Hello,

We sell coding kits online, to parents and schools, and want to add a small educational quadcopter for indoor use. Pupils will program it over Wi-Fi. We expect to sell 10,000 a year and need a factory cost of about €65, tooling included.

It must fit a carton space of 200 × 160 × 45 mm, ready to fly, and weigh no more than 120 g. For air freight, we want a single 3.7 V lithium cell, fitted but disconnected in transit. The customer should be able to connect it and take it out without tools. We need 0.16 hours of flight at a mean of 22 W. Our kits already contain micro-USB leads, so it must charge from those.

The craft should hold its place over a patterned floor by itself. In schools it must also work with our infrared station, which hangs above the flying area, sweeps it with light and sends commands at 38 kHz. The camera must look straight ahead, straight down or anywhere between, set by hand before take-off, and stay there. Children will push it past its end, so allow for 0.11 N m.

Most returns of this kind of toy are for crash damage or a dead motor. A 10 N knock from the side must not push anything into a turning propeller. A 30 N landing on one corner must not break the craft. Whatever does break or wear out first should be something we can post in an envelope, and a parent should be able to fit it with one small screwdriver and no soldering.

Please propose a design, and tell us plainly where it is weak.

Regards,
Product manager, online kits

The designer's answer:

**What 0.16 hours asks of the rotors**

Flight time is the hardest target. A 1,100 mAh cell at 3.7 V holds 4.07 Wh. At 22 W that lasts 0.185 h, so a flight of 0.16 h uses 86% of it. The 120 g limit is no working mass: hover power rises with mass to the power 1.5, so going from 100 g to 120 g costs 31% more. I therefore aim for 100 g. The cell (27 g) and four motors (about 5.5 g each) already take half of that.

Large propellers save power, but the carton limits them. I choose 65 mm, with the motors 69 mm apart lengthwise and 100 mm across. That leaves 4 mm between the tips of the front and rear propellers. A 75 mm propeller would add 10 mm to the motor spacing and 10 mm to the guards, and the craft would be about 162 mm long against 160 mm allowed. A 55 mm propeller would need about 65/55 = 1.18 times the power. That is 26 W, which empties the cell in under 0.16 h.

**Brushed motors, and what they give**

Brushless motors last longer, but each needs a three-phase driver. A coreless brushed motor needs one transistor and a diode, and the cost target decides for it. Its bushes and brushes will wear, so it has to be replaceable.

An 8.5 × 20 mm motor should give 40 g of thrust at 25,400 rpm, 2.1 mN m and 2.5 A. Four give 160 g, or 1.6 times the weight at 100 g. Hovering takes 25 g each, so the torque is 2.1 × 25/40 = 1.3 mN m, against 1.8 mN m rated. The propeller sits directly on the 1 mm shaft, with no gears. Diagonal rotors turn the same way and neighbours opposite ways, so their torques cancel.

**A frame that is not the circuit board**

The cheapest frame would be a circuit board with arms. Then one bad landing can scrap all the electronics, which is the return the customer wants to avoid. I use a moulded frame and a separate board above it.

The frame is PA6, chosen for toughness. A 30 N landing on a front foot puts 30 N × 29 mm = 0.87 N m into the arm's root. Each arm is a flat flange with an upright rib, and the rib flares into a loop at the body, so the section does not change suddenly. The battery lies in a tunnel along the body, closed ahead of the catch, which also takes the arms' twist. I estimate up to about 40 MPa in a rear landing, still to be tested. Damp nylon leaves little margin over that, so the rear arms need deeper ribs at the root.

At 10,000 a year a steel mould pays, and one moulding replaces a bracketed assembly. The price is draft on most upright faces, and one slide for the battery tunnel.

**Guards that break alone**

Guards moulded with the frame would save four snap fits, but a broken guard would then mean a new frame. Separate guards can be posted. Closed rings would need a motor spacing of about 75 mm, so each guard covers only the outward side.

The guard's bow runs at 36.2 mm radius and is 2.3 mm thick, so its middle stands 2.55 mm from the blade tip. Stiffness matters more than toughness here, hence PA6 with 30% glass. A collar, closed at its foot and C-shaped above, snaps round the motor's socket from below. Its barbs meet the socket's lugs at 25° to the axis, so a firm downward pull releases it.

**A battery drawer at the tail**

A cell strapped under the belly would be exposed in a landing. Instead it slides into the tunnel from the tail, behind a moulded cap. Two arms under the cap hook onto the frame, and a pinch from below frees them. The tunnel is 9.7 mm high at its tightest, but the cap's pocket narrows to 9.4 mm round the cell, which leaves its 9 mm only 0.4 mm to swell. The pocket must grow unless the cell's maker accepts that.

The lead loops out of the tail into a polarised plug under the board. It stays unplugged in the post. Full thrust draws about 10.5 A, against a plug rated for 9 A continuously and 15 A at peak, with a 12 A fuse.

**Eyes up, down and ahead**

The station is overhead, so four photodiodes sit at the board's corners under windows in the canopy. A 38 kHz receiver looks up near the nose, inside a soft hood. For holding position over a floor, an optical flow sensor and a laser rangefinder look down through the belly from a small board in the nose.

A servo for the camera would add mass and cost for something set once per flight. The camera sits in an 11.4 mm moulded ball on two journals instead. Two O-rings, 1 mm thick in 0.8 mm gaps, hold the setting. Keys on the ball stop it at 0° and 90°. At about 6 mm radius, 0.11 N m puts 18 N on the keys, shared by two.

**One long board under one canopy**

The controller, Wi-Fi processor, charger and motor switches are on the main board. Two dowels locate it and the canopy, one in a round hole and one in a slot, so moulding tolerance cannot jam them. The same four 1.4 mm screws hold both. The canopy is ABS, and the blades pass over its edge with at least 3.5 mm to spare.

Each motor's leads run in a channel under the arm, where nibs 1.3 mm apart pinch a pair 1.5 mm wide. They rise through the loop to a plug at the board's edge.

**How the pieces are made**

Frame, canopy, guards, propellers, cap, cradle and lamp lenses are injection moulded, as are the soft feet and hood. Where mould halves shut on each other, most faces lean 3.5° so that they do not scrape. The insulating sheet and the barometer's foam are die cut. Motors, cell, camera, connectors, O-rings and screws are bought.

**Assembly, and a parent's repair**

Motors go in from above, feet and guards from below. The flow board, camera, sheet and main board follow from above. The motor plugs go in from the sides, then the canopy is screwed down. The flow board's lead is plugged in at the left side. Propellers go on once each motor's direction is checked, and the battery goes in last.

To change a motor, take out the battery and pull off the propeller, guard and foot. Turn the other propellers clear of the canopy, undo its four screws, unplug the leads and push the motor up with the screwdriver. Nothing is soldered.

**Check against the brief**

- Size: met, 175 × 142 × 38 mm over guards, feet and hubs.
- Mass: 100 g estimated against 120 g; to be weighed.
- 0.16 h at 22 W: met on paper by a new cell, with 14% of the charge left; to be tested. Losses at 6 A and ageing are not counted, and need the maker's discharge data.
- Single 3.7 V cell, fitted but disconnected, no tools: met in layout; the forces on catch and plug are to be tested.
- Micro-USB charging: met, but slow. At 0.28 A a charge takes about five hours, which may bring complaints.
- Holding position, work with the station, and programming over Wi-Fi: hardware provided; firmware to be written, and all to be tested.
- Camera from ahead to down: met, 0 to 90°. Holding in flight and 0.11 N m on the stops: to be tested.
- 10 N knock: not met on paper yet; to be tested once mended. I estimate that the bow moves 2.3 mm of its 2.55 mm, so only 0.25 mm is left. The collar's 0.1 mm play can tilt the bow 0.4 mm further, enough to touch the blade, so the guard needs a stiffer bow or a larger radius.
- 30 N landing: to be tested, for the reason given under the frame.
- Spares by post, one screwdriver: met in layout for propellers, guards, feet and motors. Whether a parent's hands can pull off propeller, guard and foot is to be tested. A broken arm means a new frame, and it is still to be worked out whether a postable part gives way first.
- €65: not costed; parts and tooling must be priced before release. Brushed motors, the hand-set camera and moulded snap fits serve it.
- 10,000 a year: suits steel moulds.

Other weak spots: the motor plugs are rated at 2.5 A, which is exactly the full-thrust current at 3.7 V. A full cell drives more, so the firmware must cap it or a larger plug be chosen. The flow board's lead stands out of the left side in a loop and can snag; it needs a clip on the frame, which is not in the model yet. The camera does not compress, so fluent video needs a smaller picture than its full 1600 × 1200.

design.py (build123d, millimetres) builds the pieces and their assembly, and ends with product, the parts list, where each made piece names the folder of its shop programs. Its other words: bodies: what moves as one, the first standing still; joins: how the copies of a body hold; joints: a tree, each at 0 in the pose drawn; holds_by: the pair that keeps a setting, or hand, or load; stops: copies that meet at the end of a range; followers: pushed along until they touch; cables: drawn only; order: each copy with the way it comes from, and how far; show: about six seconds of the product at work; limbs: a latch, tab or flap that bends as part of its piece; yearly: how many are made in a year; spec: the ratings, loads, sizes and flows of such a product; drives: what moves each axis; balances: it walks, flies, swims or balances; tolerances: datums, sizes and fits that matter, by piece. Part 1 of 2:

FILE: design.py
"""X points to the nose, Y to the left."""
import bisect
import functools
import itertools
import math

from build123d import *


DRAFT = 1.0
FINE_DRAFT = 0.6
SHUT_DRAFT = 3.5  # edges along which the mould's halves shut on each other

# Rotors
MOTOR_X, MOTOR_Y = 34.5, 50
BLADE_ANGLE = {"front right": 80, "rear right": 42, "rear left": 120, "front left": 99}

# Motor: coreless 8520, can 8.5 x 20 with a 1 mm shaft
CAN_D, CAN_H, CAN_WALL = 8.5, 20, 0.4
SHAFT_D, SHAFT_OUT = 1.0, 5.5
MOTOR_Z = 9.5
SLEEVE_D, BUSH_D, BUSH_H, SLEEVE_FOOT = 2.6, 2.0, 2.2, 4.6
MAGNET_D, COIL_D, COIL_WALL, COIL_TOP = 6.2, 7.3, 0.4, 18.2
END_CAP_H, END_CAP_FLOOR, COMMUTATOR_D = 2.8, 0.9, 1.8

# Propeller
PROP_D, PROP_PITCH, PROP_Z = 65, 30, 33.8
HUB_D, HUB_DOWN, HUB_UP, HUB_RECESS_D = 4.6, 3.3, 4.2, 1.7
PROP_BORE, BORE_TOLERANCE = SHAFT_D - 0.06, 0.03  # still tight at its widest, in damp and warm nylon
BORE_END = MOTOR_Z + CAN_H + SHAFT_OUT - PROP_Z
BORE_GRIP, GUIDE_BORE = 1.5, SHAFT_D + 0.03  # only the bore's end grips, so that fingers can fit it; the rest guides
BLADE_EDGE, ROOT_ANGLE = 0.45, 30
BLADE = [(1, 3.0, 1.5), (5, 5.4, 1.3), (9, 7.4, 1.15), (13, 8.4, 1.05), (17, 8.7, 1.0), (21, 8.4, 0.95),
         (25, 7.4, 0.9), (29, 5.9, 0.8), (33, 3.8, 0.7)]  # radius, width, thickness

# Motor socket
SOCKET_R, SOCKET_FOOT, SOCKET_TOP = 5.4, 2.5, 22
SOCKET_BORE, LEDGE_BORE, LEDGE_T, FOOT_BORE = CAN_D + 0.1, 6.6, 1.0, 8.4
GRIP, CRUSH_R, CRUSH_TOP = 0.2, 0.5, 16.5  # the can's four crush ribs and the foot's stem are this tight on the diameter
SLIT_W, SLIT_RIB_W, SLIT_RIB_R = 1.6, 1.1, 6.5
LUG_Z, LUG_W, LUG_OUT, LUG_RAMP, LUG_ANGLES = 12.2, 1.8, 0.4, 4.5, (103, -103)  # the barbs behind the guard's wings snap over these
LUG_BACK = 25  # lugs and barbs meet at this angle to the axis, so that a firm pull takes the guard off
LEAD_SLOT, MOTOR_LEAD_D, NIB_GAP = 3.2, 0.75, 1.3
ANTENNA_D, ANTENNA_V, ANTENNA_POSTS = 0.9, 2.4, (21, 26)  # beside the front right arm's channel

# Guard: its own X points outward along the arm
COLLAR_R, COLLAR_TOP, RING_TOP, COLLAR_HALF = 6.6, 14, 6.2, 107
COLLAR_PLAY = 0.1
WING_R, WING_T = 9.1, 1.0
BOWL = [(4, 9.0), (6, 9.4), (16, 12.6), (26, 18.9), (31, 23.6), (34.5, 28.3), (37.5, 32.3), (41, 35)]  # radius, mid height
BOW_R, BOW_W = 36.2, 2.3
RAIL_SIZE = [(6, 3.2, 5.2), (12, 2.7, 4.4), (24, 2.7, 4.4), (35, BOW_W, 5.0)]  # radius, width, height
RAIL = [(6.2, 59), (16, 61), (26, 58), (32, 53.7), (35.6, 45), (BOW_R, 37), (BOW_R, 27), (BOW_R, 16), (BOW_R, 5.5)]  # radius, angle
BRACE_R, BRACE_W, BRACE_H, SPOKE_W, SPOKE_H, SPOKE_FLARE = 16.4, 1.7, 3.6, 1.6, 3.2, 1.4
PAD_HALF, GROOVE_PAD_HALF, PAD_OUT = 13, 18, 0.25  # pads on the collar, under each rail's root and over each groove
FOOT_D = 9.6
FOOT_STEM_TOP, BEAD_Z, BEAD_OUT = 7.6, 3.7, 0.2  # a bead on the foot's stem lies in a groove of the socket

# Frame
WALL = 1.2
BELLY, RIM, DECK = 7.1, 23.3, 20.1
TAIL_X, BULKHEAD_X, BULKHEAD_Y = -29.3, 18.7, 23
BOW_X = 51.5  # a small flat under the canopy's tip takes the gate
FLANGE_T, FLANGE_AT_SOCKET, RIB_T, RIB_AT_SOCKET = 1.7, 6.5, 1.7, 14
PANEL_RIM, PANEL_DEPTH, COVE, FORK_R = 1.0, 0.6, 0.7, 3
# The left arms. heading, guard: from +X; root: from the motor; left, right: the flange's edges; loop, eye: outside and inside of the wall round the leads' way in;
# fork: the rib's left and right flank flare into that wall from one distance to the other, and out to this half width
ARMS = {
    "front": dict(x=MOTOR_X, heading=45, guard=38, root=29, flange=6.9, top=16.8, sag=0.9, fork=[(26.6, 31.8, 2.5), (26.2, 29, 3.6)],
                  left=[(0, 4.9), (18, 5.9), (33, 5), (44, 2.4)], right=[(0, 4.5), (12, 4.6), (19, 4.6), (23, 4.8), (26, 5.6), (29.3, 7.8)],
                  loop=[(0.2, 18.6), (2.4, 19.2, 2.5), (9.7, 29.9, 4), (19.7, 28.7, 4), (19.7, 15), (2.2, 15), (2.2, 18.6)],
                  eye=[(3.5, 16.1, 0.5), (3.5, 17.9, 2), (10.5, 28.2, 2.5), (18.2, 27.3, 2.5), (18.2, 16.1, 0.8)]),
    "rear": dict(x=-MOTOR_X, heading=120, guard=120, root=25, flange=9.0, top=17.8, sag=0.3, fork=[(22.6, 26, 3.2), (22.6, 26.8, 3.7)],
                 left=[(0, 4.9), (11, 5.0), (21, 5.8), (29, 7.8)], right=[(0, 4.9), (11, 5.0), (21, 5.4), (31, 6.2)],
                 loop=[(-27.6, 18.6), (-26.4, 20.4, 2), (-26.6, 25.6, 3), (-21.8, 29, 3), (-16.2, 29.1, 4), (-6.3, 19.3, 3), (-4, 18.8), (-6, 18.6), (-6, 15), (-24, 15)],
                 eye=[(-21.3, 17.5, 0.8), (-21.3, 19.6, 1.5), (-24.3, 21.6, 1.5), (-24.6, 24.6, 1.5), (-21.2, 27, 1.5), (-17, 27.1, 2.5), (-9.6, 19.2, 2), (-9.6, 17.1, 0.6)])}
TAIL_POST = [(TAIL_X, 15.6), (-21.8, 15.6), (-21.8, 18.6, 1.2), (-24.4, 20.3), (TAIL_X, 20.1, 3.9)]
SIDE_POST_X, SIDE_POST_Y = (-7, 3.2), 19.5
TAIL_WALL = [(-25.4, 14), (-6.2, 14), (-6.2, 16.6), (-17, 17.3), (-25.4, 17.3)]  # ties the tail post to the side post
RAIL_Y, KEEL, TUNNEL_Y, WINDOW_X = 9.2, 6.2, 15.85, (-22, -11)  # the floor is thicker toward the tail
# The nose's left side at each height, from the bulkhead round to the middle of its face
HULL = {BELLY: [(18, 17.8), (21.3, 17.7), (24.3, 17.2), (26.6, 15.8), (27.9, 13), (28.6, 7), (28.9, 0)],
        10.5: [(18, 19.5), (24, 19.4), (29.4, 18.7), (32.9, 16.9), (34.6, 13.2), (35.3, 7), (35.7, 0)],
        15.5: [(18, 21.2), (26, 21.1), (33.3, 19.9), (38.3, 17.1), (40.8, 13), (41.9, 7), (42.3, 0)],
        20: [(18, 22.2), (27.3, 22.1), (35.3, 20.6), (41.4, 17), (44.9, 12.5), (46.5, 7), (47, 0)],
        RIM: [(18, 22.8), (28, 22.6), (36, 20.9), (42.7, 17), (47, 12.2), (49.4, 6.7), (50.3, 0)],
        25.3: [(18, 23), (28.2, 22.8), (36.2, 21.1), (43, 17.1), (47.4, 12.1), (50.4, 6.5), (51.7, 0)],
        27.5: [(18, 23.1), (28.3, 22.9), (36.3, 21.2), (43.1, 17.2), (47.6, 12.1), (50.8, 6.4), (52.1, 0)]}
BAY_Z, SEAT_X, BAY_LEAD_IN = 13.5, -19, 0.8  # the battery's cap stops on a shoulder at the seat
BAY_PLAN = [(TAIL_X, 16), (SEAT_X, 15.9), (SEAT_X, 14.8), (BULKHEAD_X, 14.4)]  # x, half width
BAY_SIDE = [(TAIL_X, 5.75), (SEAT_X, 5.65), (SEAT_X + 1.5, 5.25), (BULKHEAD_X, 4.85)]  # x, half height; leaves the cell 8% to swell
RAMP_L, RAMP_H, GUIDE_L, GUIDE_H = 2.6, 1.0, 3.2, 3  # ramps on the rails lift the cap, and wedges lead the cell past the shoulder
CATCH_Y, CATCH_PLAY = 8.1, 0.15  # a tooth on each rail

# Screws: thread-forming 1.4, which the nylon's grip locks against shaking
SCREW_D, PILOT_D, CLEAR_D, BOSS_D, HEAD_D = 1.4, 1.1, 1.7, 3.3, 2.5
CANOPY_SCREW_L, FLOW_SCREW_L = 6, 5  # two diameters of full thread in each boss
CANOPY_SCREWS = [(x, side * y) for x, y in ((37.3, 17.3), (-23.7, 17)) for side in (1, -1)]

# Dowels on the frame: the left one of each pair stands in a hole and the right one in a slot
DOWEL_D, DOWEL_HOLE, DOWEL_SLOT, DOWEL_BOSS = 1.4, 1.5, 2.0, 3.5
DOWEL_X, DOWEL_Y, DOWEL_H = 1, 17.9, 3  # they pass through the main board into the canopy
FLOW_DOWEL_X, FLOW_DOWEL_Y, FLOW_DOWEL_H = -3.3, 11, 1.6  # both aft of the flow board's middle, so that it fits one way round only

# Canopy
SKIN, CROWN, SCOOP_Z = 1.0, 29.5, 26.4
HEM = RIM + 0.2  # clear of the frame's rim, so that the screws clamp the board
NOSE_X, CANOPY_DRAFT, SHOULDER_Z = 52.6, 1.5, 26
BROW_X, BROW_RISE, BROW_R = 44.5, 19, 12  # from here the hem rises toward the nose's tip, over the camera
CANOPY_PLAN = [(TAIL_X, 15.6, 2.6), (-28.2, 18.5, 2.6), (-25.3, 20.2, 2.8), (-20, 21, 3.2), (-10, 21.8, 3.5), (0, 22.5, 3.5), (10, 23.2, 3.5), (20, 23.5, 3.5), (28, 23.2, 3.5),
               (35, 21.9, 3.8), (41, 19, 4.5), (45.8, 14.6, 5.3), (49.7, 9.4, 6.1), (52, 4.6, 6.8), (NOSE_X, 0, 7.1)]  # x, y, width of the rounded shoulder
#: its flat floor, and its rim at the crown's height
SCOOPS = [dict(floor=[(37.6, 19.1), (33.5, 20.5), (29.6, 20.4), (28.2, 18.6), (28.6, 16.8), (29.8, 15.6), (32, 15.3), (35, 15.4), (37.8, 15.7), (39, 17.3)],
               rim=[(42, 24.5), (33, 26.5), (24, 25.3), (20.2, 20), (21.6, 14.3), (25.4, 9.3), (31, 7), (37, 7.2), (43.8, 8.8), (47.5, 16)]),
          dict(floor=[(-24.5, 18.6), (-21, 17.6), (-19.3, 15.3), (-18.9, 13), (-19.2, 11.4), (-20.3, 10.5), (-22.5, 10.3), (-25.2, 10.5), (-26.9, 12.2), (-27, 16.4)],
               rim=[(-27, 25.5), (-15.5, 24), (-10.2, 18), (-8.8, 12), (-8.6, 7), (-12, 3.3), (-18.5, 2.5), (-25.5, 3.3), (-34, 9), (-35, 20)])]
SCOOP_BEND, SCOOP_EDGE_R = 0.3, 0.8  # the share of a dish's slope that curves; the radius of its rim
APRON_Y, APRON_Z = 15.5, 19.3
PLUG_NOTCH = (5.7, 3.9, 24.1)  # half width below and above, top
PHOTODIODES = [(x, side * y) for x, y in ((31.8, 18), (-22.5, 12.8)) for side in (1, -1)]
OVAL_X, OVAL_L, OVAL_W = 26.4, 10.4, 6.4
HOOD_SQUEEZE, HOOD_GRIP = 0.4, 0.08  # against the board, and in the oval
LEG_L, LEG_Y = 2, (6.1, 7.3)
USB_X, PORT_X = -4.7, 5.6
BUTTON_X, BUTTON_W, BUTTON_SLIT, TAB_ROOT_Y, TAB_SWING = -4.4, 6, 0.7, 17.4, 5.7
NUB_GAP, TAB_STOP_Y = 0.35, 20.1  # the tab clicks the switch after 0.55, and can go 0.9 before it meets the board
LENS_L, LENS_H, LENS_TAPER, LENS_TURN = 5.8, 1.8, 24, 4.5
TAIL_LAMP_Y, TAIL_LAMP_Z, SIDE_LAMP_X, SIDE_LAMP_Y, SIDE_LAMP_Z = 4.1, 26, -13.2, 21.5, 25.5

# Boards
BOARD_Z, BOARD_T, BOARD_FRONT = 24.2, 1.0, 35.2
BOARD_TOP = BOARD_Z + BOARD_T
MOTOR_SOCKETS = {"front right": (11, -18.1), "rear right": (-15, -16.1), "rear left": (-15, 16.1), "front left": (11, 18.1)}  # at the edge, over the arms' loops
POWER_X, POWER_PITCH, POWER_PIN, POWER_GRIP = -16.5, 2.6, 1.3, 5.5
PLUS_Y = POWER_PITCH / 2  # the cell's plus, for its red lead and for the board's pad: on the left
CAMERA_SOCKET_X, WIFI_AT, BARO_AT = 33, (11.5, -8), (3.5, 10.5)
USB_Y, BUTTON_Y, PORT_Y, PLUNGER_OUT = -17.9, 18.5, 17.9, 2.1
FLOW_X, FLOW_Z, FLOW_T, FLOW_L, FLOW_W = 25.8, 11.8, 0.8, 11, 31.4
FLOW_SCREW_Y, FLOW_EYE_Y, RANGER_Y, FLOW_SOCKET_Y = 13.4, -5, 5.5, 7.5
SHEET_X, SHEET_Y, SHEET_T, SHEET_R = (-25.4, 19.6), 13.5, 0.25, 2
FOAM_W, FOAM_T, FOAM_R, BARO_H, BUTTON_TRAVEL = 5, 3.2, 1, 0.95, 0.2
ANTENNA_X, ANTENNA_NOTCH = 4.6, 2
BOARD_PLAN = [(-27.7, 16.2, 2), (-25, 18.3, 3), (-17, 19.1, 20), (-10, 20.2, 20), (10, 21.6, 40), (23, 21.8, 30), (34, 20, 12), (39.6, 17.5, 0.8),
              (39.6, 14.6, 1.5), (BOARD_FRONT, 9.5, 2)]
MOTOR_MOUTH, POWER_MOUTH, PORT_MOUTH = (3.2, 2.8, 0.5, 2.9), (5.6, 4.5, 0.5, 3), (4, 3, 0.45, 2.45)  # width, depth, from, to
PLUG_GRIP = 0.015
PLUG_LEAD_IN, NAIL_LIP = 0.3, 0.5
UPRIGHT = Location((0, -1, 1.7), (-90, 0, 0))

# Camera and its cradle
PIVOT_X, PIVOT_Z, BALL_R, BALL_Y, BALL_BACK, BALL_GAP = 44, 21, 5.7, 4.7, 1.5, 0.3
JOURNAL_D, JOURNAL_PLAY, JOURNAL_END, JOURNAL_CHAMFER = 3.0, 0.1, 7.7, 0.5
CHEEK_Y, CHEEK_OUT, CHEEK_BACK, CHEEK_UP, CHEEK_LEAD_IN = 5.5, 8.3, 3.6, 3.2, 0.5
KEY_L, STOP_Y = 4.9, 3.6  # a square-cornered key behind each end of the ball meets a sloping ledge with one flank at 0, and with the other at 90 degrees
CAMERA_W, CAMERA_BACK, CAMERA_SEAT, CAMERA_FRONT, BARREL_D, GLUE_LINE = 6.5, -0.8, 1.2, 4.8, 5.6, 0.15
CHIN_HOLE_X, CHIN_HOLE_Y, CHIN_HOLE_D = 47, 6.9, 1.5

# Battery: a 902845 pouch cell, with its tabs and protection board in a head, in a moulded tail cap
CELL_L, CELL_W, CELL_T, CELL_HEAD = 45, 28, 9, 2.5
CAP_X, CAP_L, CAP_W, CAP_H, CAP_WALL = -30.3, 11.2, 31.4, 10.9, 0.8
POCKET_W, POCKET_H, CAP_NOSE = 29.4, 9.6, 1.2
# Two catch arms under the cap, with square barbs; finger and thumb pinch their pads and draw the battery out
CATCH_START, CATCH_ROOT, BARB_X, CATCH_TIP = 2.5, 5, 15.5, 18.6  # from the cap's tail face
CATCH_T, CATCH_H, PINCH_H, BARB_OUT, CATCH_GAP = 1.3, 2.6, 4.4, 0.9, 0.2
PINCH_TRAVEL = 1.4  # the pads' spurs then meet, with both barbs free, and take the rest of the pinch
LEAD_Y, LEAD_D, LOOP_X = -12.6, 1.9, -35


def polar(r, angle):
    return r * math.cos(math.radians(angle)), r * math.sin(math.radians(angle))


def lean(height, angle=FINE_DRAFT):
    """How far a drafted face moves sideways over this height."""
    return height * math.tan(math.radians(angle))


def outline(points):
    """A polygon; a third number rounds that corner."""
    with BuildSketch() as sketch:
        Polygon(*[p[:2] for p in points], align=None)
        for x, y, radius in (p for p in points if len(p) > 2):
            fillet(sketch.vertices().sort_by_distance((x, y, 0))[0], radius)
    return sketch.sketch


def rectangle(x0, x1, y0, y1, radius=0):
    return outline([p + (radius,) * bool(radius) for p in ((x0, y0), (x1, y0), (x1, y1), (x0, y1))])


def stadium(length, width):
    with BuildSketch() as sketch:
        SlotOverall(length, width)
    return sketch.sketch


def prism(sketch, z0, z1, angle=0.0):
    """The sketch drawn from z0 to z1; with a draft angle it narrows toward z1."""
    with BuildPart() as part:
        extrude(Plane.XY.offset(z0) * sketch, abs(z1 - z0), dir=(0, 0, z1 - z0))
        if angle:
            draft(part.faces() - part.faces().filter_by(Plane.XY), Plane((0, 0, z0), z_dir=(0, 0, z1 - z0)), angle)
    return part.part


def slab(points, y0, y1):
    """A side profile (x, z) drawn from y0 to y1."""
    with BuildPart() as part:
        with BuildSketch(Plane.XZ.offset(-y0)):
            add(outline(points))
        extrude(amount=y0 - y1)
    return part.part


def beam_x(points, x0, x1):
    """A cross section (y, z) drawn from x0 to x1."""
    return Rot(Z=90) * slab(points, -x1, -x0)


def block(x0, x1, y0, y1, z0, z1):
    return Solid.make_box(x1 - x0, y1 - y0, z1 - z0, Plane((x0, y0, z0)))


def turned(points, start=0, end=360):
    """A profile (r, z) turned about Z from one angle to the other."""
    with BuildPart() as part:
        with BuildSketch(Plane.XZ.rotated((0, 0, start))):
            add(outline(points))
        revolve(axis=Axis.Z, revolution_arc=end - start)
    return part.part


def plan_section(half, insets, z, like, start=None):
    """A level outline, straight across the back and curved round the front: half gives its left side, each point drawn in by its inset.
    The curve is spaced as the points of like are; start is the way in which it leaves the back."""
    whole = lambda points: [*points, *[Vector(p.X, -p.Y, p.Z) for p in points[-2::-1]]]
    steps = lambda points: [b - a for a, b in itertools.pairwise(whole([Vector(p) for p in points]))]
    ways = [step.normalized() for step in steps(half)]
    ways = [Vector(start) if start else ways[0], *[(a + b).normalized() for a, b in itertools.pairwise(ways)]]
    points = whole([Vector(x + way.Y * inset, y - way.X * inset, z) for (x, y), way, inset in zip(half, ways, insets)])
    spacing = [0, *itertools.accumulate(step.length for step in steps(like))]
    pace = (points[1] - points[0]).length / spacing[1]
    curve = Edge.make_spline(points, [ways[0] * pace, Vector(-ways[0].X, ways[0].Y) * pace], parameters=spacing, scale=False)
    return Face(Wire([curve, Edge.make_line(points[-1], points[0])]))


def dowel(height):
    """A locating pin with a tapered tip, standing on z = 0."""
    r = DOWEL_D / 2
    return turned([(0, -0.5), (r, -0.5), (r, height - 0.6), (r - 0.3, height), (0, height)])


def dowel_hole(side, grow=0.0):
    """The outline that takes a dowel: round on the left, and a slot across the craft on the right."""
    with BuildSketch() as hole:
        if side > 0:
            Circle(DOWEL_HOLE / 2 + grow)
        else:
            SlotOverall(DOWEL_SLOT + 2 * grow, DOWEL_HOLE + 2 * grow, rotation=90)
    return hole.sketch


def cove(u, z):
    """The profile of a blend between an upright face at u and a level one at z."""
    return [(u - 0.4, z - 0.4), (u + COVE + 0.1, z - 0.4), (u + COVE + 0.1, z - 0.08), (u + 0.12, z + 0.12, COVE), (u - 0.08, z + COVE + 0.1), (u - 0.4, z + COVE + 0.1)]


def arm_place(arm, side=1, turn="heading"):
    return Location((arm["x"], side * MOTOR_Y, 0), (0, 0, side * arm[turn]))


def flange_z(arm, distance):
    """The underside of an arm's flange, this far from its motor."""
    return FLANGE_AT_SOCKET + (arm["flange"] - FLANGE_AT_SOCKET) * max(distance - SOCKET_R, 0) / (arm["root"] - SOCKET_R)


def along_flange(arm, low, high, width=40):
    """The layer between two heights over the flange's underside."""
    line = [(-d, flange_z(arm, d)) for d in (-8, SOCKET_R, 50)]
    return slab([(u, z + low) for u, z in line] + [(u, z + high) for u, z in line[::-1]], -width / 2, width / 2)


def lug_back(r, z):
    """The sloping back of a lug, or the face of its barb: from the crest at (r, z) in to the socket's wall."""
    wall = SOCKET_R - COLLAR_PLAY
    return [(r, z), (wall, z + (r - wall) / lean(1, LUG_BACK))]


def socket_r(z):
    """The socket is widest at the top of the guard's collar."""
    return SOCKET_R - lean(abs(z - COLLAR_TOP), DRAFT)


def flange_plan(arm, inset=0.0):
    left, right = [(-d, w - inset) for d, w in arm["left"]], [(-d, inset - w) for d, w in arm["right"]]
    with BuildSketch() as plan:
        with BuildLine():
            Spline(*left)
            Polyline(left[-1], (left[-1][0], 0), (right[-1][0], 0), right[-1])
            Spline(*right)
            Line(right[0], left[0])
        make_face()
    return plan.sketch


def arm_beam(arm):
    """An arm about its motor's axis, running toward -X: a panelled flange, an upright rib and the lead's channel."""
    root, end = arm["root"], -max(stop for _, stop, _ in arm["fork"]) - 1
    with BuildSketch() as panels:
        add(flange_plan(arm, PANEL_RIM))
        add(outline([(-6, 1.6), (-7.6, 9), (-root - 3, 9), (1.6 - root, 1.6)]) + outline([(-6, -1.6), (-7.6, -9), (3 - root, -9), (3.6 - root, -1.6)]), mode=Mode.INTERSECT)
    with BuildPart() as rib:
        with BuildSketch(Plane.XZ):
            with BuildLine():
                crest = [(-4, RIB_AT_SOCKET), (-(root + 4) / 2, (RIB_AT_SOCKET + arm["top"]) / 2 - arm["sag"]), (-root - 0.6, arm["top"] - 0.1)]
                ThreePointArc(*crest)
                Polyline(crest[2], (end, crest[2][1]), (end, arm["flange"] + 1), (crest[2][0], arm["flange"] + 1), (-4, FLANGE_AT_SOCKET + 1), crest[0])
            make_face()
        extrude(amount=5, both=True)
        left, right = ([(-3, side * RIB_T / 2), (-start, side * RIB_T / 2, FORK_R), (-stop, side * half)] for side, (start, stop, half) in zip((1, -1), arm["fork"]))
        add(prism(outline([*left, (end, 0), *right[::-1]]), FLANGE_AT_SOCKET, 20, DRAFT), mode=Mode.INTERSECT)
    with BuildPart() as beam:
        add(prism(flange_plan(arm), 0, 20) & along_flange(arm, 0, FLANGE_T))
        add(prism(panels.sketch, 0, 20) & along_flange(arm, FLANGE_T - PANEL_DEPTH, 5), mode=Mode.SUBTRACT)
        add(rib.part)
        add(turned(cove(SOCKET_R + 0.2, FLANGE_AT_SOCKET + FLANGE_T), 138, 222))
        rise = math.degrees(math.atan2(arm["flange"] - FLANGE_AT_SOCKET, root - SOCKET_R))
        for side in (1, -1):
            add(Location((-SOCKET_R, 0, FLANGE_AT_SOCKET + FLANGE_T), (0, rise, 0))
                * beam_x([(side * u, *rest) for u, *rest in cove(RIB_T / 2 - 0.08, 0)], SOCKET_R - root, -0.6))
        for side in (1, -1):  # the channel under the arm, with nibs that pinch the leads
            add(block(-root, -COLLAR_R - 0.6, side * 1.55 - 0.45, side * 1.55 + 0.45, 0, 20) & along_flange(arm, -1.1, 0.5))
            for distance in (12, root - 4):
                add(Pos(-distance, side * (NIB_GAP / 2 + 0.5)) * Solid.make_cylinder(0.5, 20) & along_flange(arm, -1.0, 0.4))
    return beam.part


@functools.cache
def socket():
    """A motor's slit socket, with the arm toward -X. With guard and foot off, a rod pushes the motor out from below."""
    with BuildPart() as part:
        add(turned([(0, SOCKET_FOOT), (socket_r(SOCKET_FOOT) - 0.4, SOCKET_FOOT), (socket_r(SOCKET_FOOT + 0.6), SOCKET_FOOT + 0.6),
                    (SOCKET_R, COLLAR_TOP), (socket_r(SOCKET_TOP), SOCKET_TOP), (0, SOCKET_TOP)]))
        add(turned([(4.6, FLANGE_AT_SOCKET + 0.4), (SOCKET_R + 0.25, FLANGE_AT_SOCKET + 0.4), (SOCKET_R - 0.1, SOCKET_TOP), (4.6, SOCKET_TOP)], 118, 242))
        for end, foot in ((1, COLLAR_TOP), (-1, FLANGE_AT_SOCKET + 1)):  # ribs beside the slits
            x0, x1 = sorted((end * 4.5, end * SLIT_RIB_R))
            add(prism(rectangle(x0, x1, -SLIT_W / 2 - SLIT_RIB_W, SLIT_W / 2 + SLIT_RIB_W, 0.5), foot, SOCKET_TOP - 0.5, FINE_DRAFT))
        for side in LUG_ANGLES:
            half = math.degrees(LUG_W / 2 / SOCKET_R)
            add(turned([(5, LUG_Z - LUG_RAMP), (socket_r(LUG_Z - LUG_RAMP) - 0.05, LUG_Z - LUG_RAMP), (SOCKET_R + LUG_OUT, LUG_Z - 0.4), *lug_back(SOCKET_R + LUG_OUT, LUG_Z)], side - half, side + half))
    return part.part


def bead(r):
    """The profile of the foot's bead, or of its groove, on this radius."""
    return [(r, BEAD_Z - 0.4), (r + BEAD_OUT, BEAD_Z - 0.2), (r + BEAD_OUT, BEAD_Z + 0.1), (r, BEAD_Z + 0.5)]


@functools.cache
def socket_room():
    """The motor's ribbed seat and ledge, the slits, the foot's seat and the way out for the leads."""
    seat, ledge, foot = SOCKET_BORE / 2, LEDGE_BORE / 2, FOOT_BORE / 2
    with BuildPart() as part:
        add(turned([(0, SOCKET_FOOT), (foot + 0.3, SOCKET_FOOT), (foot, SOCKET_FOOT + 0.3), *bead(foot), (foot - lean(4.3), MOTOR_Z - LEDGE_T), (ledge, MOTOR_Z - LEDGE_T),
                    (ledge, MOTOR_Z), (seat, MOTOR_Z), (seat + lean(CRUSH_TOP - MOTOR_Z), CRUSH_TOP), (seat + 0.1, CRUSH_TOP + 0.3),
                    (seat + 0.17, SOCKET_TOP - 0.2), (seat + 0.33, SOCKET_TOP), (0, SOCKET_TOP)]))
        with PolarLocations((CAN_D - GRIP) / 2 + CRUSH_R, 4, start_angle=45):
            add(turned([(0, MOTOR_Z), (CRUSH_R, MOTOR_Z), (CRUSH_R, CRUSH_TOP), (CRUSH_R - 0.12, SOCKET_TOP - 1.4), (0.1, SOCKET_TOP - 0.6), (0, SOCKET_TOP - 0.6)]), mode=Mode.SUBTRACT)
        add(prism(rectangle(-8, 8, -SLIT_W / 2, SLIT_W / 2), SOCKET_TOP + 1, COLLAR_TOP + 0.9, FINE_DRAFT))
        add(prism(rectangle(-7, 0, -LEAD_SLOT / 2, LEAD_SLOT / 2), 1, FLANGE_AT_SOCKET, DRAFT))
    return part.part


@functools.cache
def hull(inset=0.0):
    """The nose of the frame, ahead of the bulkhead, before its rim is trimmed; with an inset, the room inside it."""
    sections = [plan_section(half, [0.87 * inset] * len(half), z + 0.58 * inset, HULL[20]) for z, half in HULL.items()]
    with BuildPart() as part:
        loft(sections)
        if inset:
            add(prism(rectangle(BULKHEAD_X + inset - 0.2, 60, -30, 30), CROWN, BELLY + inset, DRAFT), mode=Mode.INTERSECT)
        else:
            add(slab([(BULKHEAD_X - lean(RIM, DRAFT) - 0.1, 0), (BOW_X, 0), (BOW_X, CROWN), (BULKHEAD_X, CROWN)], -30, 30), mode=Mode.INTERSECT)
    return part.part


def bulkhead_plan():
    """A block over the bulkhead's width at the rim, which widens toward the belly."""
    foot = BULKHEAD_Y + lean(RIM, SHUT_DRAFT)
    top = foot - lean(40, SHUT_DRAFT)
    return beam_x([(-foot, 0), (foot, 0), (top, 40), (-top, 40)], 0, 80)


def bay(reach=5):
    """The battery's tunnel: open at the tail, with a chamfered mouth and ramps on its rails."""
    end, mouth, floor = TAIL_X - reach, BAY_PLAN[0][1] + BAY_LEAD_IN, BAY_Z - BAY_SIDE[0][1]
    half = [(end, mouth + lean(reach)), (TAIL_X, mouth), (TAIL_X + 1.5 * BAY_LEAD_IN, BAY_PLAN[0][1]), *BAY_PLAN[1:]]
    under = [(end, floor - RAMP_H - lean(reach)), (TAIL_X, floor - RAMP_H), (TAIL_X + RAMP_L, floor), *[(x, BAY_Z - h) for x, h in BAY_SIDE[1:]]]
    over = [(end, BAY_Z + BAY_SIDE[0][1] + lean(reach)), *[(x, BAY_Z + h) for x, h in BAY_SIDE[1:]]]
    (_, wide), (_, narrow) = BAY_PLAN[1:3]
    with BuildPart() as room:
        add(prism(outline([(x, -w) for x, w in half] + half[::-1]), 0, 30) & slab(under + over[::-1], -20, 20))
        for side in (1, -1):
            add(prism(outline([(SEAT_X - GUIDE_L, side * (wide + 0.05)), (SEAT_X, side * narrow), (SEAT_X, side * (wide + 0.05))]),
                      BAY_Z - GUIDE_H / 2, BAY_Z + GUIDE_H / 2), mode=Mode.SUBTRACT)
    return room.part


def post_pocket():
    """The core under a tail post, which a wall parts from the battery's tunnel."""
    return prism(outline([(-27, 17.1, 0.4), (-23.2, 17.1, 0.4), (-23.2, 18, 0.4), (-24.9, 18.8, 0.6), (-27, 18.4, 0.8)]), KEEL - 0.5, 17.5, FINE_DRAFT)


def pilot(x, y):
    tip = SCOOP_Z - CANOPY_SCREW_L - 0.6
    return Pos(x, y) * turned([(0, tip), (PILOT_D / 2, tip), (PILOT_D / 2, BOARD_Z - 0.2), (PILOT_D / 2 + 0.2, BOARD_Z), (0, BOARD_Z)])


def chin_hole(side, grow=0.0):
    """One of the two small holes beside the camera, which core the cheeks."""
    r = CHIN_HOLE_D / 2 + grow
    return Pos(CHIN_HOLE_X, side * CHIN_HOLE_Y, PIVOT_Z - 3) * Solid.make_cone(r + 0.05, r - 0.05, 4.8 + grow)


def ball_room():
    """The round opening that the camera's ball fills; it runs on upward between the cheeks, so that the ball drops in."""
    r, (x, z) = BALL_R + BALL_GAP, polar(BALL_R + BALL_GAP, -SHUT_DRAFT)
    with BuildPart() as room:
        with BuildSketch(Plane.XZ):
            with BuildLine():
                RadiusArc((0, -r), (x, z), -r)
                Polyline((x, z), (x + lean(8, SHUT_DRAFT), z + 8), (0, z + 8), (0, -r))
            make_face()
        revolve(axis=Axis.Z)
        add(beam_x([(side * (CHEEK_Y + lean(z)), z) for side, z in ((-1, -9), (1, -9), (1, 9), (-1, 9))], -9, 9), mode=Mode.INTERSECT)
    return Pos(PIVOT_X, 0, PIVOT_Z) * room.part


def cheek():
    """The left bearing of the camera's cradle: a slot for its journal, a lead-in for its friction ring, and the stop ledge"""
    slot, low, top, reach = JOURNAL_D / 2 + JOURNAL_PLAY, -10, CHEEK_UP, KEY_L + 0.3
    with BuildPart() as part:
        add(prism(rectangle(-CHEEK_BACK, 12, CHEEK_Y + lean(low), CHEEK_OUT + 0.2), low, top, FINE_DRAFT))
        add(beam_x([(CHEEK_Y - 0.2, top - 1.6), (CHEEK_Y + CHEEK_LEAD_IN, top), (CHEEK_Y - 0.2, top)], -CHEEK_BACK, top), mode=Mode.SUBTRACT)
        add(prism(rectangle(-reach, reach, STOP_Y - 0.1, CHEEK_Y + 0.7), low, reach, FINE_DRAFT) & slab([(low, low), (-low, low), (-low, -low)], 0, 10))
        add(slab([(-slot, -slot, slot - 0.01), (slot, -slot, slot - 0.01), (slot, top - 0.9), (slot + 0.5, top), (slot + 0.5, 9), (-slot - 0.5, 9), (-slot - 0.5, top), (-slot, top - 0.9)],
                 0, 10), mode=Mode.SUBTRACT)
    return Pos(PIVOT_X, 0, PIVOT_Z) * part.part


def journal_room():
    """Clears the nose's wall under the journals"""
    r, end = JOURNAL_D / 2 + JOURNAL_PLAY, JOURNAL_END + 0.3
    return Pos(PIVOT_X, 0, PIVOT_Z) * slab([(-r, -r, r - 0.01), (r, -r, r - 0.01), (r, 2), (-r, 2)], -end, end)


def nose():
    """The closed, rounded bow under the canopy, with the seats of the camera and the flow board."""
    x, y = CANOPY_SCREWS[0]
    with BuildPart() as fittings:  # the left ones; all are trimmed inside the wall
        add(cheek())
        add(Pos(x, y) * turned([(0, 14), (BOSS_D / 2 + lean(BOARD_Z - 14), 14), (BOSS_D / 2, BOARD_Z), (0, BOARD_Z)]))
        add(Pos(FLOW_X, FLOW_SCREW_Y) * turned([(0, BELLY), (BOSS_D / 2 + 0.1, BELLY), (BOSS_D / 2, FLOW_Z), (0, FLOW_Z)]))
        with Locations((FLOW_X + FLOW_DOWEL_X, FLOW_DOWEL_Y, FLOW_Z)):
            add([turned([(0, BELLY - FLOW_Z), (1.1, BELLY - FLOW_Z), (1, 0), (0, 0)]), dowel(FLOW_DOWEL_H)])
        add(hull(WALL / 2), mode=Mode.INTERSECT)
        mirror(about=Plane.XZ)
    with BuildPart() as bow:
        add(hull() & under_hem(HEM - RIM))
        add(slab([(18.2, BELLY), (19.85, BELLY), (20.05, RIM), (18.5, RIM)], -30, 30) & bulkhead_plan())  # fills the nose's overhang above the front loops
        add(hull(WALL), mode=Mode.SUBTRACT)
        add(fittings.part)
        add([ball_room(), chin_hole(1), chin_hole(-1)], mode=Mode.SUBTRACT)
        add([journal_room(),
             block(BULKHEAD_X - 1, BULKHEAD_X + WALL + 0.2, -20.3, 20.3, DECK, RIM + 1),  # the leads pass over the bulkhead
             *[prism(window, BELLY - 0.1, BELLY + 3, SHUT_DRAFT) for window in belly_windows()]], mode=Mode.SUBTRACT)
        with Locations((FLOW_X, FLOW_SCREW_Y, FLOW_Z), (FLOW_X, -FLOW_SCREW_Y, FLOW_Z)):
            CounterSinkHole(PILOT_D / 2, PILOT_D / 2 + 0.2, depth=FLOW_Z - BELLY, counter_sink_angle=90)
    return bow.part


def belly_windows():
    """For the flow sensor and the rangefinder"""
    return rectangle(FLOW_X - 4.2, FLOW_X + 4.2, FLOW_EYE_Y - 4.2, FLOW_EYE_Y + 4.2, 1.5), rectangle(FLOW_X - 3, FLOW_X + 3, RANGER_Y - 4, RANGER_Y + 4, 1.5)


def limb(arm):
    """A left arm, from the loop at its root to its motor's socket."""
    place, socket_place = arm_place(arm), arm_place(arm, turn="guard")
    with BuildPart() as part:
        add(prism(outline(arm["loop"]), BELLY - 0.5, arm["top"], FINE_DRAFT))
        add(place * along_flange(arm, -10, 0), mode=Mode.SUBTRACT)
        add([place * arm_beam(arm), socket_place * socket()])
        add([prism(outline(arm["eye"]), arm["top"] + 0.1, 2, FINE_DRAFT), socket_place * socket_room()], mode=Mode.SUBTRACT)
    return part.part


def tunnel():
    """The left half of the closed tunnel round the battery, which takes the arms' twist"""
    x0, tooth = SIDE_POST_X[0], CAP_X + BARB_X - CATCH_PLAY
    half = [(TAIL_X - 3, RAIL_Y), (tooth - 6.5, RAIL_Y), (tooth - 3.5, CATCH_Y), (tooth, CATCH_Y), (tooth, RAIL_Y), (WINDOW_X[1], RAIL_Y, 1.2)]
    with BuildPart() as part:
        add(prism(rectangle(TAIL_X + 3.9, BULKHEAD_X + 0.5, -1, TUNNEL_Y), BELLY, DECK, FINE_DRAFT))
        add(prism(outline(TAIL_WALL), BELLY, DECK, FINE_DRAFT))
        add(slab([(TAIL_X, KEEL), (x0, KEEL), (x0 + 4, BELLY), (x0 + 4, BELLY + 1), (TAIL_X, BELLY + 1)], 0, TUNNEL_Y - 0.1))
        add(prism(outline(half + [(x, -y, *r) for x, y, *r in half[::-1]]), 0, BAY_Z), mode=Mode.SUBTRACT)  # room for the battery's catch
        add(prism(rectangle(*WINDOW_X, -RAIL_Y, RAIL_Y, 2), BAY_Z, RIM), mode=Mode.SUBTRACT)  # and for its socket
        split(bisect_by=Plane.XZ, keep=Keep.BOTTOM)
    return part.part


def trunk():
    """The frame behind the bulkhead: the tunnel, with the posts that carry the main board."""
    (x0, x1), foot = SIDE_POST_X, BAY_Z + BAY_SIDE[0][1] - 0.5
    with BuildPart() as part:
        add(prism(rectangle(x0, x1, 13, SIDE_POST_Y, 0.8), BELLY, BOARD_Z, FINE_DRAFT))  # the left half first
        add(prism(rectangle(x0 + WALL + 0.1, x1 - WALL - 0.1, 10, SIDE_POST_Y - WALL - 0.1, 0.4), BOARD_Z + 1, BELLY + WALL + 0.6, FINE_DRAFT), mode=Mode.SUBTRACT)
        add(block(x0 - 1, x1 + 1, 10, 17.4, DECK, 30), mode=Mode.SUBTRACT)
        add(Pos(DOWEL_X, DOWEL_Y) * turned([(0, BELLY + 1), (1.1 + lean(16), BELLY + 1), (1.1, BOARD_Z), (0, BOARD_Z)]))
        add([Pos(DOWEL_X, DOWEL_Y, BOARD_Z) * dowel(DOWEL_H), prism(outline(TAIL_POST), BELLY, RIM, FINE_DRAFT)])
        add(tunnel())
        add(Pos(TAIL_X + 2.4, 17.5, DECK) * Solid.make_cone(0.8, 0.9, RIM - DECK), mode=Mode.SUBTRACT)  # cores the post from above
        add(Pos(*CANOPY_SCREWS[2]) * turned([(0, foot), (BOSS_D / 2 + lean(BOARD_Z - foot), foot), (BOSS_D / 2, BOARD_Z), (0, BOARD_Z)]))
        mirror(about=Plane.XZ)
        add(block(x0 - 1, BUTTON_X + 2.8, 15, 21, BOARD_Z - 1.7, 30), mode=Mode.SUBTRACT)  # room for the button
    return part.part


@functools.cache
def make_frame():
    front, limbs = ARMS["front"], [limb(arm) for arm in ARMS.values()]
    posts = [arm_place(front, -1) * (Pos(-distance, ANTENNA_V + ANTENNA_D - 0.05) * Solid.make_cylinder(0.5, 20) & along_flange(front, -1.2, 0.4))
             for distance in ANTENNA_POSTS]  # pinch the antenna against the channel
    with BuildPart() as frame:
        add([trunk(), nose()])
        add([*limbs, *[left.mirror(Plane.XZ) for left in limbs], *posts])
        add([bay(), post_pocket(), post_pocket().mirror(Plane.XZ), *[pilot(x, y) for x, y in CANOPY_SCREWS]], mode=Mode.SUBTRACT)
    return frame.part


@functools.cache
def bowl_line():
    return Spline(*BOWL, mode=Mode.PRIVATE)


def bowl_z(r):
    """The mid height of the guard's rails, this far from the motor's axis."""
    return bowl_line().intersect(Axis((r, 0, 0), (0, 1, 0))).vertices()[0].Y


def bar_section(x, y, across, width, height):
    """An upright section of the guard about (x, y), with flat sides and rounded edges, which leans as the bowl does."""
    ends = [bowl_z(math.hypot(x + k * across.X * width / 2, y + k * across.Y * width / 2)) for k in (-1, 1)]
    side = [(0.62, -0.97), (0.92, -0.78), (0.97, -0.42), (1, 0), (0.97, 0.42), (0.92, 0.78), (0.62, 0.97)]
    corners = [(0, -1), *side, (0, 1), *[(-a, -b) for a, b in side]]
    points = [Vector(x, y, sum(ends) / 2 + a * (ends[1] - ends[0]) / 2 + b * height / 2) + across * a * width / 2 for a, b in corners]
    return Face(Wire([Edge.make_spline(points, periodic=True, parameters=list(range(len(points) + 1)))]))


def rail_size(r):
    """The width and height of the guard's rail, this far from the motor's axis."""
    k = min(max(bisect.bisect([row[0] for row in RAIL_SIZE], r), 1), len(RAIL_SIZE) - 1)
    (r0, *inner), (r1, *outer) = RAIL_SIZE[k - 1:k + 1]
    return [a + (b - a) * min((r - r0) / (r1 - r0), 1) for a, b in zip(inner, outer)]


def collar_bore(z):
    return socket_r(z) + COLLAR_PLAY


@functools.cache
def make_guard():
    half = [polar(*p) for p in RAIL]
    path = Spline(*half, *[(x, -y) for x, y in half[::-1]], mode=Mode.PRIVATE)
    sections = []
    for k in range(49):
        point, way = path @ (k / 48), path % (k / 48)
        sections.append(bar_section(point.X, point.Y, Vector(-way.Y, way.X), *rail_size(point.length)))
    root_z, ring_z = bowl_z(COLLAR_R), RING_TOP - 0.3
    with BuildPart() as guard:
        loft(sections)
        revolve(bar_section(*polar(BRACE_R, -60), Vector(*polar(1, -60)), BRACE_W, BRACE_H), Axis.Z, 120)
        loft([bar_section(r, 0, Vector(0, 1), SPOKE_W * size, SPOKE_H * size) for r, size in ((COLLAR_R - 0.6, SPOKE_FLARE), (BRACE_R, 1))])
        add(turned([(4, SOCKET_FOOT), (COLLAR_R - lean(root_z - SOCKET_FOOT), SOCKET_FOOT), (COLLAR_R, root_z),
                    (COLLAR_R - lean(COLLAR_TOP - root_z), COLLAR_TOP), (4, COLLAR_TOP)], -COLLAR_HALF, COLLAR_HALF))
        add(turned([(4, SOCKET_FOOT), (COLLAR_R - 0.05, SOCKET_FOOT), (COLLAR_R, RING_TOP), (4, RING_TOP)], COLLAR_HALF, 360 - COLLAR_HALF))
        pad = lambda z: [(5, SOCKET_FOOT), (COLLAR_R + PAD_OUT - lean(z - SOCKET_FOOT), SOCKET_FOOT), (COLLAR_R + PAD_OUT, z)]
        for side, lug in zip((1, -1), LUG_ANGLES):
            add(turned([*pad(root_z), (5, root_z)], side * RAIL[0][1] - PAD_HALF, side * RAIL[0][1] + PAD_HALF))
            add(turned([*pad(root_z), (COLLAR_R + 0.05, COLLAR_TOP), (5, COLLAR_TOP)], *sorted((lug - side * GROOVE_PAD_HALF, side * (COLLAR_HALF - 1)))))
            add(turned([*pad(ring_z), (5, ring_z)], *sorted((side * COLLAR_HALF, lug + side * (GROOVE_PAD_HALF + 2)))))
        for side in (1, -1):  # finger wings, by which the collar is pushed on and off
            with BuildSketch(Plane(origin=(*polar(5, side * COLLAR_HALF), 0), x_dir=polar(1, side * (COLLAR_HALF + 90)), z_dir=polar(side, side * COLLAR_HALF))) as wing:
                t = WING_T / 2
                Polygon((lean(7) - t, SOCKET_FOOT), (t - lean(3.4), SOCKET_FOOT), (t, ring_z), (t - lean(8), COLLAR_TOP), (lean(4.5) - t, COLLAR_TOP), (-t, root_z), align=None)
            extrude(amount=side * (WING_R - 5))
        add(turned([(0, 0), (collar_bore(0), 0), (collar_bore(COLLAR_TOP - 0.3), COLLAR_TOP - 0.3), (collar_bore(COLLAR_TOP) + 0.3, COLLAR_TOP), (0, COLLAR_TOP)]), mode=Mode.SUBTRACT)
        for side in LUG_ANGLES:  # each groove ends under a barb
            add(lug_groove(side), mode=Mode.SUBTRACT)
        add(block(-8, -4, -LEAD_SLOT / 2, LEAD_SLOT / 2, 4.6, 8), mode=Mode.SUBTRACT)  # for the motor's leads
    return guard.part


def lug_groove(angle, grow=0.0):
    """The way of a socket's lug up to its barb; it widens toward its mouth."""
    half, r, top = LUG_W / 2 + 0.15 + grow, SOCKET_R + LUG_OUT + 0.03 + grow, LUG_Z + 0.05 + grow
    barb = lug_back(r, top)
    end = barb[-1][1]
    mouth, tip = half + lean(top, SHUT_DRAFT), half - lean(end - top, SHUT_DRAFT)
    return Rot(Z=angle) * (turned([(4, 0), (r + lean(LUG_Z), 0), *barb, (4, end)], -45, 45) & beam_x([(-mouth, 0), (mouth, 0), (tip, end), (-tip, end)], 0, 9))


def blade_slope(r):
    return min(PROP_PITCH / (2 * math.pi * max(r, 1)), math.tan(math.radians(ROOT_ANGLE)))


@functools.cache
def make_propeller(hand=1):
    """Hand 1 turns anticlockwise seen from above, and -1 clockwise."""
    sections = []
    for r, width, thickness in BLADE:
        crown = thickness - BLADE_EDGE
        spot = lambda share, lift: (hand * share * width, share * width * blade_slope(r) + lift)
        back = [spot(share, BLADE_EDGE / 2 + rise * crown) for share, rise in ((-0.5, 0), (-0.2, 0.7), (0.15, 1), (0.4, 0.55), (0.5, 0))]
        with BuildSketch(Plane.YZ.offset(r)) as section:
            with BuildLine():
                Spline(*back)
                Polyline(back[-1], spot(0.5, -BLADE_EDGE / 2), spot(-0.5, -BLADE_EDGE / 2), back[0])
            make_face()
        sections.append(section.sketch)
    tip, hub = PROP_D / 2, HUB_D / 2
    with BuildPart() as blade:
        loft(sections)
        add(prism(outline([(0, -9), (tip - 4, -9), (tip - 4, -3.4), (tip, -2.4, 1.9), (tip, 2.4, 1.9), (tip - 4, 3.4), (tip - 4, 9), (0, 9)]), -6, 6), mode=Mode.INTERSECT)
    with BuildPart() as propeller:
        add(turned([(0, -HUB_DOWN), (hub - 0.45, -HUB_DOWN, 0.3), (hub, 0), (hub - 0.12, HUB_UP - 1.6, 3), (HUB_RECESS_D / 2 + 0.45, HUB_UP, 0.5), (0, HUB_UP)]))
        with PolarLocations(0, 2):
            add(blade.part)
        add(turned([(0, -HUB_DOWN), (GUIDE_BORE / 2 + 0.3, -HUB_DOWN), (GUIDE_BORE / 2, 0.3 - HUB_DOWN), (GUIDE_BORE / 2, BORE_END - BORE_GRIP - 0.2),
                    (PROP_BORE / 2, BORE_END - BORE_GRIP), (PROP_BORE / 2, BORE_END), (0, BORE_END)]), mode=Mode.SUBTRACT)  # ends on the shaft's tip
        add(turned([(0, BORE_END + 1), (HUB_RECESS_D / 2 - 0.1, BORE_END + 1), (HUB_RECESS_D / 2, HUB_UP), (0, HUB_UP)]), mode=Mode.SUBTRACT)
    return propeller.part


def make_propeller_ccw():
    return make_propeller(1)


def make_propeller_cw():
    return make_propeller(-1)


def under_hem(drop=0.0):
    """All that lies below the canopy's hem, which rises toward the nose."""
    z, far = HEM - drop, 90
    return slab([(-far, -20), (far, -20), (far, z + lean(far - BROW_X, BROW_RISE)), (BROW_X, z, BROW_R), (-far, z)], -far, far)


def apron_room(reach=2):
    """Where the canopy's tail wall runs on below the hem."""
    return prism(rectangle(TAIL_X - reach, TAIL_X + 2, -APRON_Y, APRON_Y), HEM, APRON_Z, SHUT_DRAFT)

def scoop(floor, rim, drop=0.0):
    """A dish that curves up from its floor into a straight slope, and runs on above the crown."""
    rise = lambda share: math.hypot(share + 0.03, SCOOP_BEND) - math.hypot(0.03, SCOOP_BEND)
    sections = []
    for share in (0.18 * k for k in range(8)):
        z = SCOOP_Z - drop + (CROWN - SCOOP_Z) * rise(share) / rise(1)
        points = [Vector(a) + (Vector(b) - Vector(a)) * share + Vector(0, 0, z) for a, b in zip(floor, rim)]
        sections.append(Wire([Edge.make_spline(points, periodic=True, parameters=list(range(len(points) + 1)))]))
    return Solid.make_loft(sections)


@functools.cache
def canopy_body(inset=0.0):
    """The canopy's outer body: a drafted skirt, a round shoulder and a flat crown with four dishes. With an inset, the room inside it."""
    plan, height = [p[:2] for p in CANOPY_PLAN], CROWN - SHOULDER_Z - inset
    levels = [(SHOULDER_Z - 0.8 * k - inset / 2 * (k == 9), 0) for k in range(9, 0, -1)]
    levels += [(SHOULDER_Z + height * math.sin(turn), 1 - math.cos(turn)) for turn in (math.radians(14 * k) for k in range(7))]
    sections = [plan_section(plan, [inset + lean(z - HEM, CANOPY_DRAFT) + (width - inset) * roll for _, _, width in CANOPY_PLAN], z, plan, (0, 1))
                for z, roll in levels[:-1] + [(CROWN - inset, levels[-1][1])]]
    dishes = [scoop(**dish, drop=1.05 * inset) for dish in SCOOPS]
    with BuildPart() as body:
        loft(sections)
        add(dishes + [dish.mirror(Plane.XZ) for dish in dishes], mode=Mode.SUBTRACT)
        if not inset:  # the rims are the edges that a dish's slope shares with the crown and the shoulder
            slopes = body.faces().filter_by(GeomType.BSPLINE).filter_by(lambda face: min(v.Z for v in face.vertices()) > SHOULDER_Z)
            skin = (body.faces() - slopes).filter_by(lambda face: max(v.Z for v in face.vertices()) > SCOOP_Z + 0.1)
            fillet([edge for edge in slopes.edges() if edge in skin.edges()], SCOOP_EDGE_R)
    return body.part


def lens_places():
    """Where the lamp lenses lie: the middle of the outer face, with Z pointing out."""
    tail = [Plane((TAIL_X + 0.1, y, TAIL_LAMP_Z), (0, 1, 0), (-1, 0, 0)) for y in (TAIL_LAMP_Y, -TAIL_LAMP_Y)]
    sides = [Plane((SIDE_LAMP_X, side * SIDE_LAMP_Y, SIDE_LAMP_Z), polar(1, side * LENS_TURN), (*polar(1, side * (90 + LENS_TURN)), lean(1, CANOPY_DRAFT))) for side in (1, -1)]
    return [plane.location for plane in tail + sides]


def lens_window(out=0.4, depth=1.4):
    """A lens's tapered seat, with a glue line of 0.05; it ends this far outside the lens's face."""
    grow = 2 * (lean(out, LENS_TAPER) + 0.05)
    return prism(stadium(LENS_L + grow, LENS_H + grow), out, -depth, LENS_TAPER)


def skirt_notches():
    """The notches for the battery plug, the USB socket and the side port, and the slits that free the button's tab."""
    low, high, top = PLUG_NOTCH
    plug = beam_x([(-low - 0.1, APRON_Z - 0.3), (low + 0.1, APRON_Z - 0.3), (high + 0.5, top, 1.6), (-high - 0.5, top, 1.6)], TAIL_X - 2, TAIL_X + 2)
    arch = lambda x, width, height: [(x - width / 2 - 0.3, RIM - 1), (x + width / 2 + 0.3, RIM - 1), (x + width / 2, height, 0.9), (x - width / 2, height, 0.9)]
    slits = [slab([(x - BUTTON_SLIT / 2 - 0.06, RIM - 1), (x + BUTTON_SLIT / 2 + 0.06, RIM - 1), (x + BUTTON_SLIT / 2, CROWN + 1), (x - BUTTON_SLIT / 2, CROWN + 1)], TAB_ROOT_Y, 25)
             for x in (BUTTON_X - BUTTON_W / 2, BUTTON_X + BUTTON_W / 2)]
    return [plug, slab(arch(USB_X, 8.4, 27.9), -25, -19), slab(arch(PORT_X, 6.2, 28.3), 19, 25), *slits]


def canopy_leg(side):
    """A leg that keeps the cradle's journal down in its slot."""
    plan = rectangle(PIVOT_X - LEG_L / 2, PIVOT_X + LEG_L / 2, *sorted(side * y for y in LEG_Y))
    return prism(plan, CROWN - SKIN / 2, PIVOT_Z + JOURNAL_D / 2 + 2 * JOURNAL_PLAY, FINE_DRAFT)


def dowel_socket(side):
    """A boss with a flared mouth, which takes a dowel just above the board."""
    foot, top = BOARD_TOP + 0.1, CROWN - SKIN
    with BuildPart() as boss:
        add(prism(dowel_hole(side, (DOWEL_BOSS - DOWEL_HOLE) / 2), top + 0.4, foot, FINE_DRAFT))
        add([prism(dowel_hole(side), foot, top - 0.3), prism(dowel_hole(side, 0.25), foot, foot + 0.5, 35)], mode=Mode.SUBTRACT)
    return Pos(DOWEL_X, side * DOWEL_Y) * boss.part


def oval(grow=0.0):
    """The opening over the infrared receiver."""
    return rectangle(-OVAL_W / 2 - grow, OVAL_W / 2 + grow, -OVAL_L / 2 - grow, OVAL_L / 2 + grow, OVAL_W / 2 - 0.4 + grow)


def canopy_openings():
    """The photodiodes' windows and the oval, with a lead-in for the hood."""
    with BuildPart() as openings:
        with BuildSketch(Plane.XY.offset(BOARD_TOP)):
            with Locations(*PHOTODIODES):
                Rectangle(5.2, 4.7)
                RectangleRounded(7.4, 1.9, 0.5)
            with Locations((OVAL_X, 0)):
                add(oval())
        extrude(amount=6)
        add(Pos(X=OVAL_X) * prism(oval(0.4), CROWN - SKIN - 0.2, CROWN - SKIN + 0.6, 35))
    return openings.part


@functools.cache
def make_canopy():
    nub = BUTTON_Y + PLUNGER_OUT + NUB_GAP
    with BuildPart() as canopy:
        add(canopy_body())
        add(under_hem() - apron_room(), mode=Mode.SUBTRACT)
        add(canopy_body(SKIN), mode=Mode.SUBTRACT)
        add([*[part(side) for part in (canopy_leg, dowel_socket) for side in (1, -1)],
             *[Solid.make_cylinder(BOSS_D / 2 - 0.1, 0.6, Plane((x, y, BOARD_TOP))) for x, y in CANOPY_SCREWS],  # pads that clamp the board
             beam_x([(nub, BOARD_TOP + 0.5), (nub, RIM - 0.1), (nub + 0.3, RIM - 0.6), (21.8, RIM - 0.6), (21.7, BOARD_TOP + 0.5)],
                    BUTTON_X - 1.2, BUTTON_X + 1.2)])  # presses the button, and has a lead-in to pass it
        with Locations(*[(x, y, SCOOP_Z) for x, y in CANOPY_SCREWS]):
            CounterSinkHole(CLEAR_D / 2, HEAD_D / 2, depth=2, counter_sink_angle=90)
        add([canopy_openings(), *skirt_notches(), *[place * lens_window() for place in lens_places()]], mode=Mode.SUBTRACT)
    return canopy.part


def make_lens():
    with BuildPart() as lens:
        add(prism(stadium(LENS_L, LENS_H), 0, -SKIN, LENS_TAPER))
    return lens.part


def make_hood():
    """The soft well round the infrared receiver. Its neck is pressed into the canopy, which squeezes it onto the board; its origin lies on the board."""
    shoulder, top = CROWN - SKIN - BOARD_TOP, CROWN - BOARD_TOP
    with BuildPart() as hood:
        add(prism(oval(0.7), -HOOD_SQUEEZE, shoulder, 2))
        add(prism(oval(HOOD_GRIP), shoulder, top, DRAFT))
        add(prism(oval(-0.65), top, -HOOD_SQUEEZE, DRAFT), mode=Mode.SUBTRACT)
    return hood.part


def make_foot():
    """A hollow plug with a flat, round-edged sole; the notch toward -X passes the motor's leads."""
    stem = (FOOT_BORE + GRIP) / 2
    with BuildPart() as foot:
        add(turned([(0, 0), (FOOT_D / 2 - 0.3, 0, 1.8), (FOOT_D / 2, SOCKET_FOOT), (stem, SOCKET_FOOT), *bead(stem), (stem - lean(2.9), FOOT_STEM_TOP - 0.5),
                    (stem - 0.45, FOOT_STEM_TOP), (stem - 1.2, FOOT_STEM_TOP), (stem - 1.35, 1.4, 1), (0, 1.4)]))
        add(prism(rectangle(-6, 0, -LEAD_SLOT / 2 - 0.2, LEAD_SLOT / 2 + 0.2), FOOT_STEM_TOP, 4.4, 3), mode=Mode.SUBTRACT)
    return foot.part


def camera_seat(reach=10):
    """The pocket for the camera's head, open toward the back, and the bore for its barrel."""
    half, bore = CAMERA_W / 2 + GLUE_LINE, BARREL_D / 2 + GLUE_LINE
    with BuildPart() as seat:
        add(prism(rectangle(-half, half, -half, half, 0.4), CAMERA_SEAT, -BALL_BACK, -FINE_DRAFT))
        add(prism(rectangle(-7, 7, -half - 0.05, half + 0.05), -BALL_BACK, -reach, -FINE_DRAFT))
        add(turned([(0, CAMERA_SEAT), (bore + lean(BALL_R), CAMERA_SEAT), (bore, BALL_R), (0, BALL_R)]))
    return Rot(Y=90) * seat.part


def make_cradle():
    """The camera's ball about its pivot; the lens looks along +X."""
    r, end = JOURNAL_D / 2, JOURNAL_END - JOURNAL_CHAMFER
    tip, edge, face = r - 0.6 * JOURNAL_CHAMFER, BALL_Y - lean(8), CAMERA_FRONT - 0.3
    with BuildPart() as cradle:
        Sphere(BALL_R, rotation=(0, 90, 0))
        split(bisect_by=Plane.YZ.offset(-BALL_BACK))
        key = [(-1, 1), (-KEY_L, KEY_L), (-KEY_L - 0.6, KEY_L - 0.7)]
        add(slab([*key, (-KEY_L - 0.7, 0), *[(x, -z) for x, z in key[::-1]]], -BALL_Y - 1, BALL_Y + 1))
        add(beam_x([(BALL_Y, 0), (edge, 8), (-edge, 8), (-BALL_Y, 0), (-edge, -8), (edge, -8)], -8, 8), mode=Mode.INTERSECT)  # flat ends, with draft
        add(slab([(face, 0), (face - lean(8), 8), (8, 8), (8, -8), (face - lean(8), -8)], -8, 8), mode=Mode.SUBTRACT)  # and a flat round the lens
        add(Rot(X=90) * turned([(0, -JOURNAL_END), (tip, -JOURNAL_END), (r, -end), (r, end), (tip, JOURNAL_END), (0, JOURNAL_END)]))  # the friction rings slide on over the chamfers
        add(camera_seat(), mode=Mode.SUBTRACT)
    return cradle.part


def make_camera():
    half, r, front = CAMERA_W / 2, BARREL_D / 2, CAMERA_FRONT
    with BuildPart() as camera:
        add(prism(rectangle(-half, half, -half, half, 0.3), CAMERA_BACK, CAMERA_SEAT))
        add(turned([(0, CAMERA_SEAT), (r, CAMERA_SEAT), (r, front - 0.4), (r - 0.4, front), (1.6, front), (0.9, front - 0.4), (0, front - 0.2)]))
    with BuildPart() as module:
        add(Rot(Y=90) * camera.part)
    return module.part


def make_friction_ring():
    with BuildPart() as ring:
        Torus(JOURNAL_D / 2 + 0.5, 0.5)
    return ring.part


def cap_room():
    """The hollow of the battery cap."""
    return Rot(Y=90) * prism(rectangle(-POCKET_H / 2, POCKET_H / 2, -POCKET_W / 2, POCKET_W / 2, 0.6), CAP_L, CAP_WALL, FINE_DRAFT)


def under_slots():
    """All that lies below the floor of the slots over the catch arms, which falls toward their tips."""
    z = -CAP_H / 2 - 0.03
    return slab([(CATCH_ROOT, z), (CATCH_ROOT + 20, z - lean(20, SHUT_DRAFT)), (CATCH_ROOT + 20, -30), (CATCH_ROOT, -30)], -40, 40)
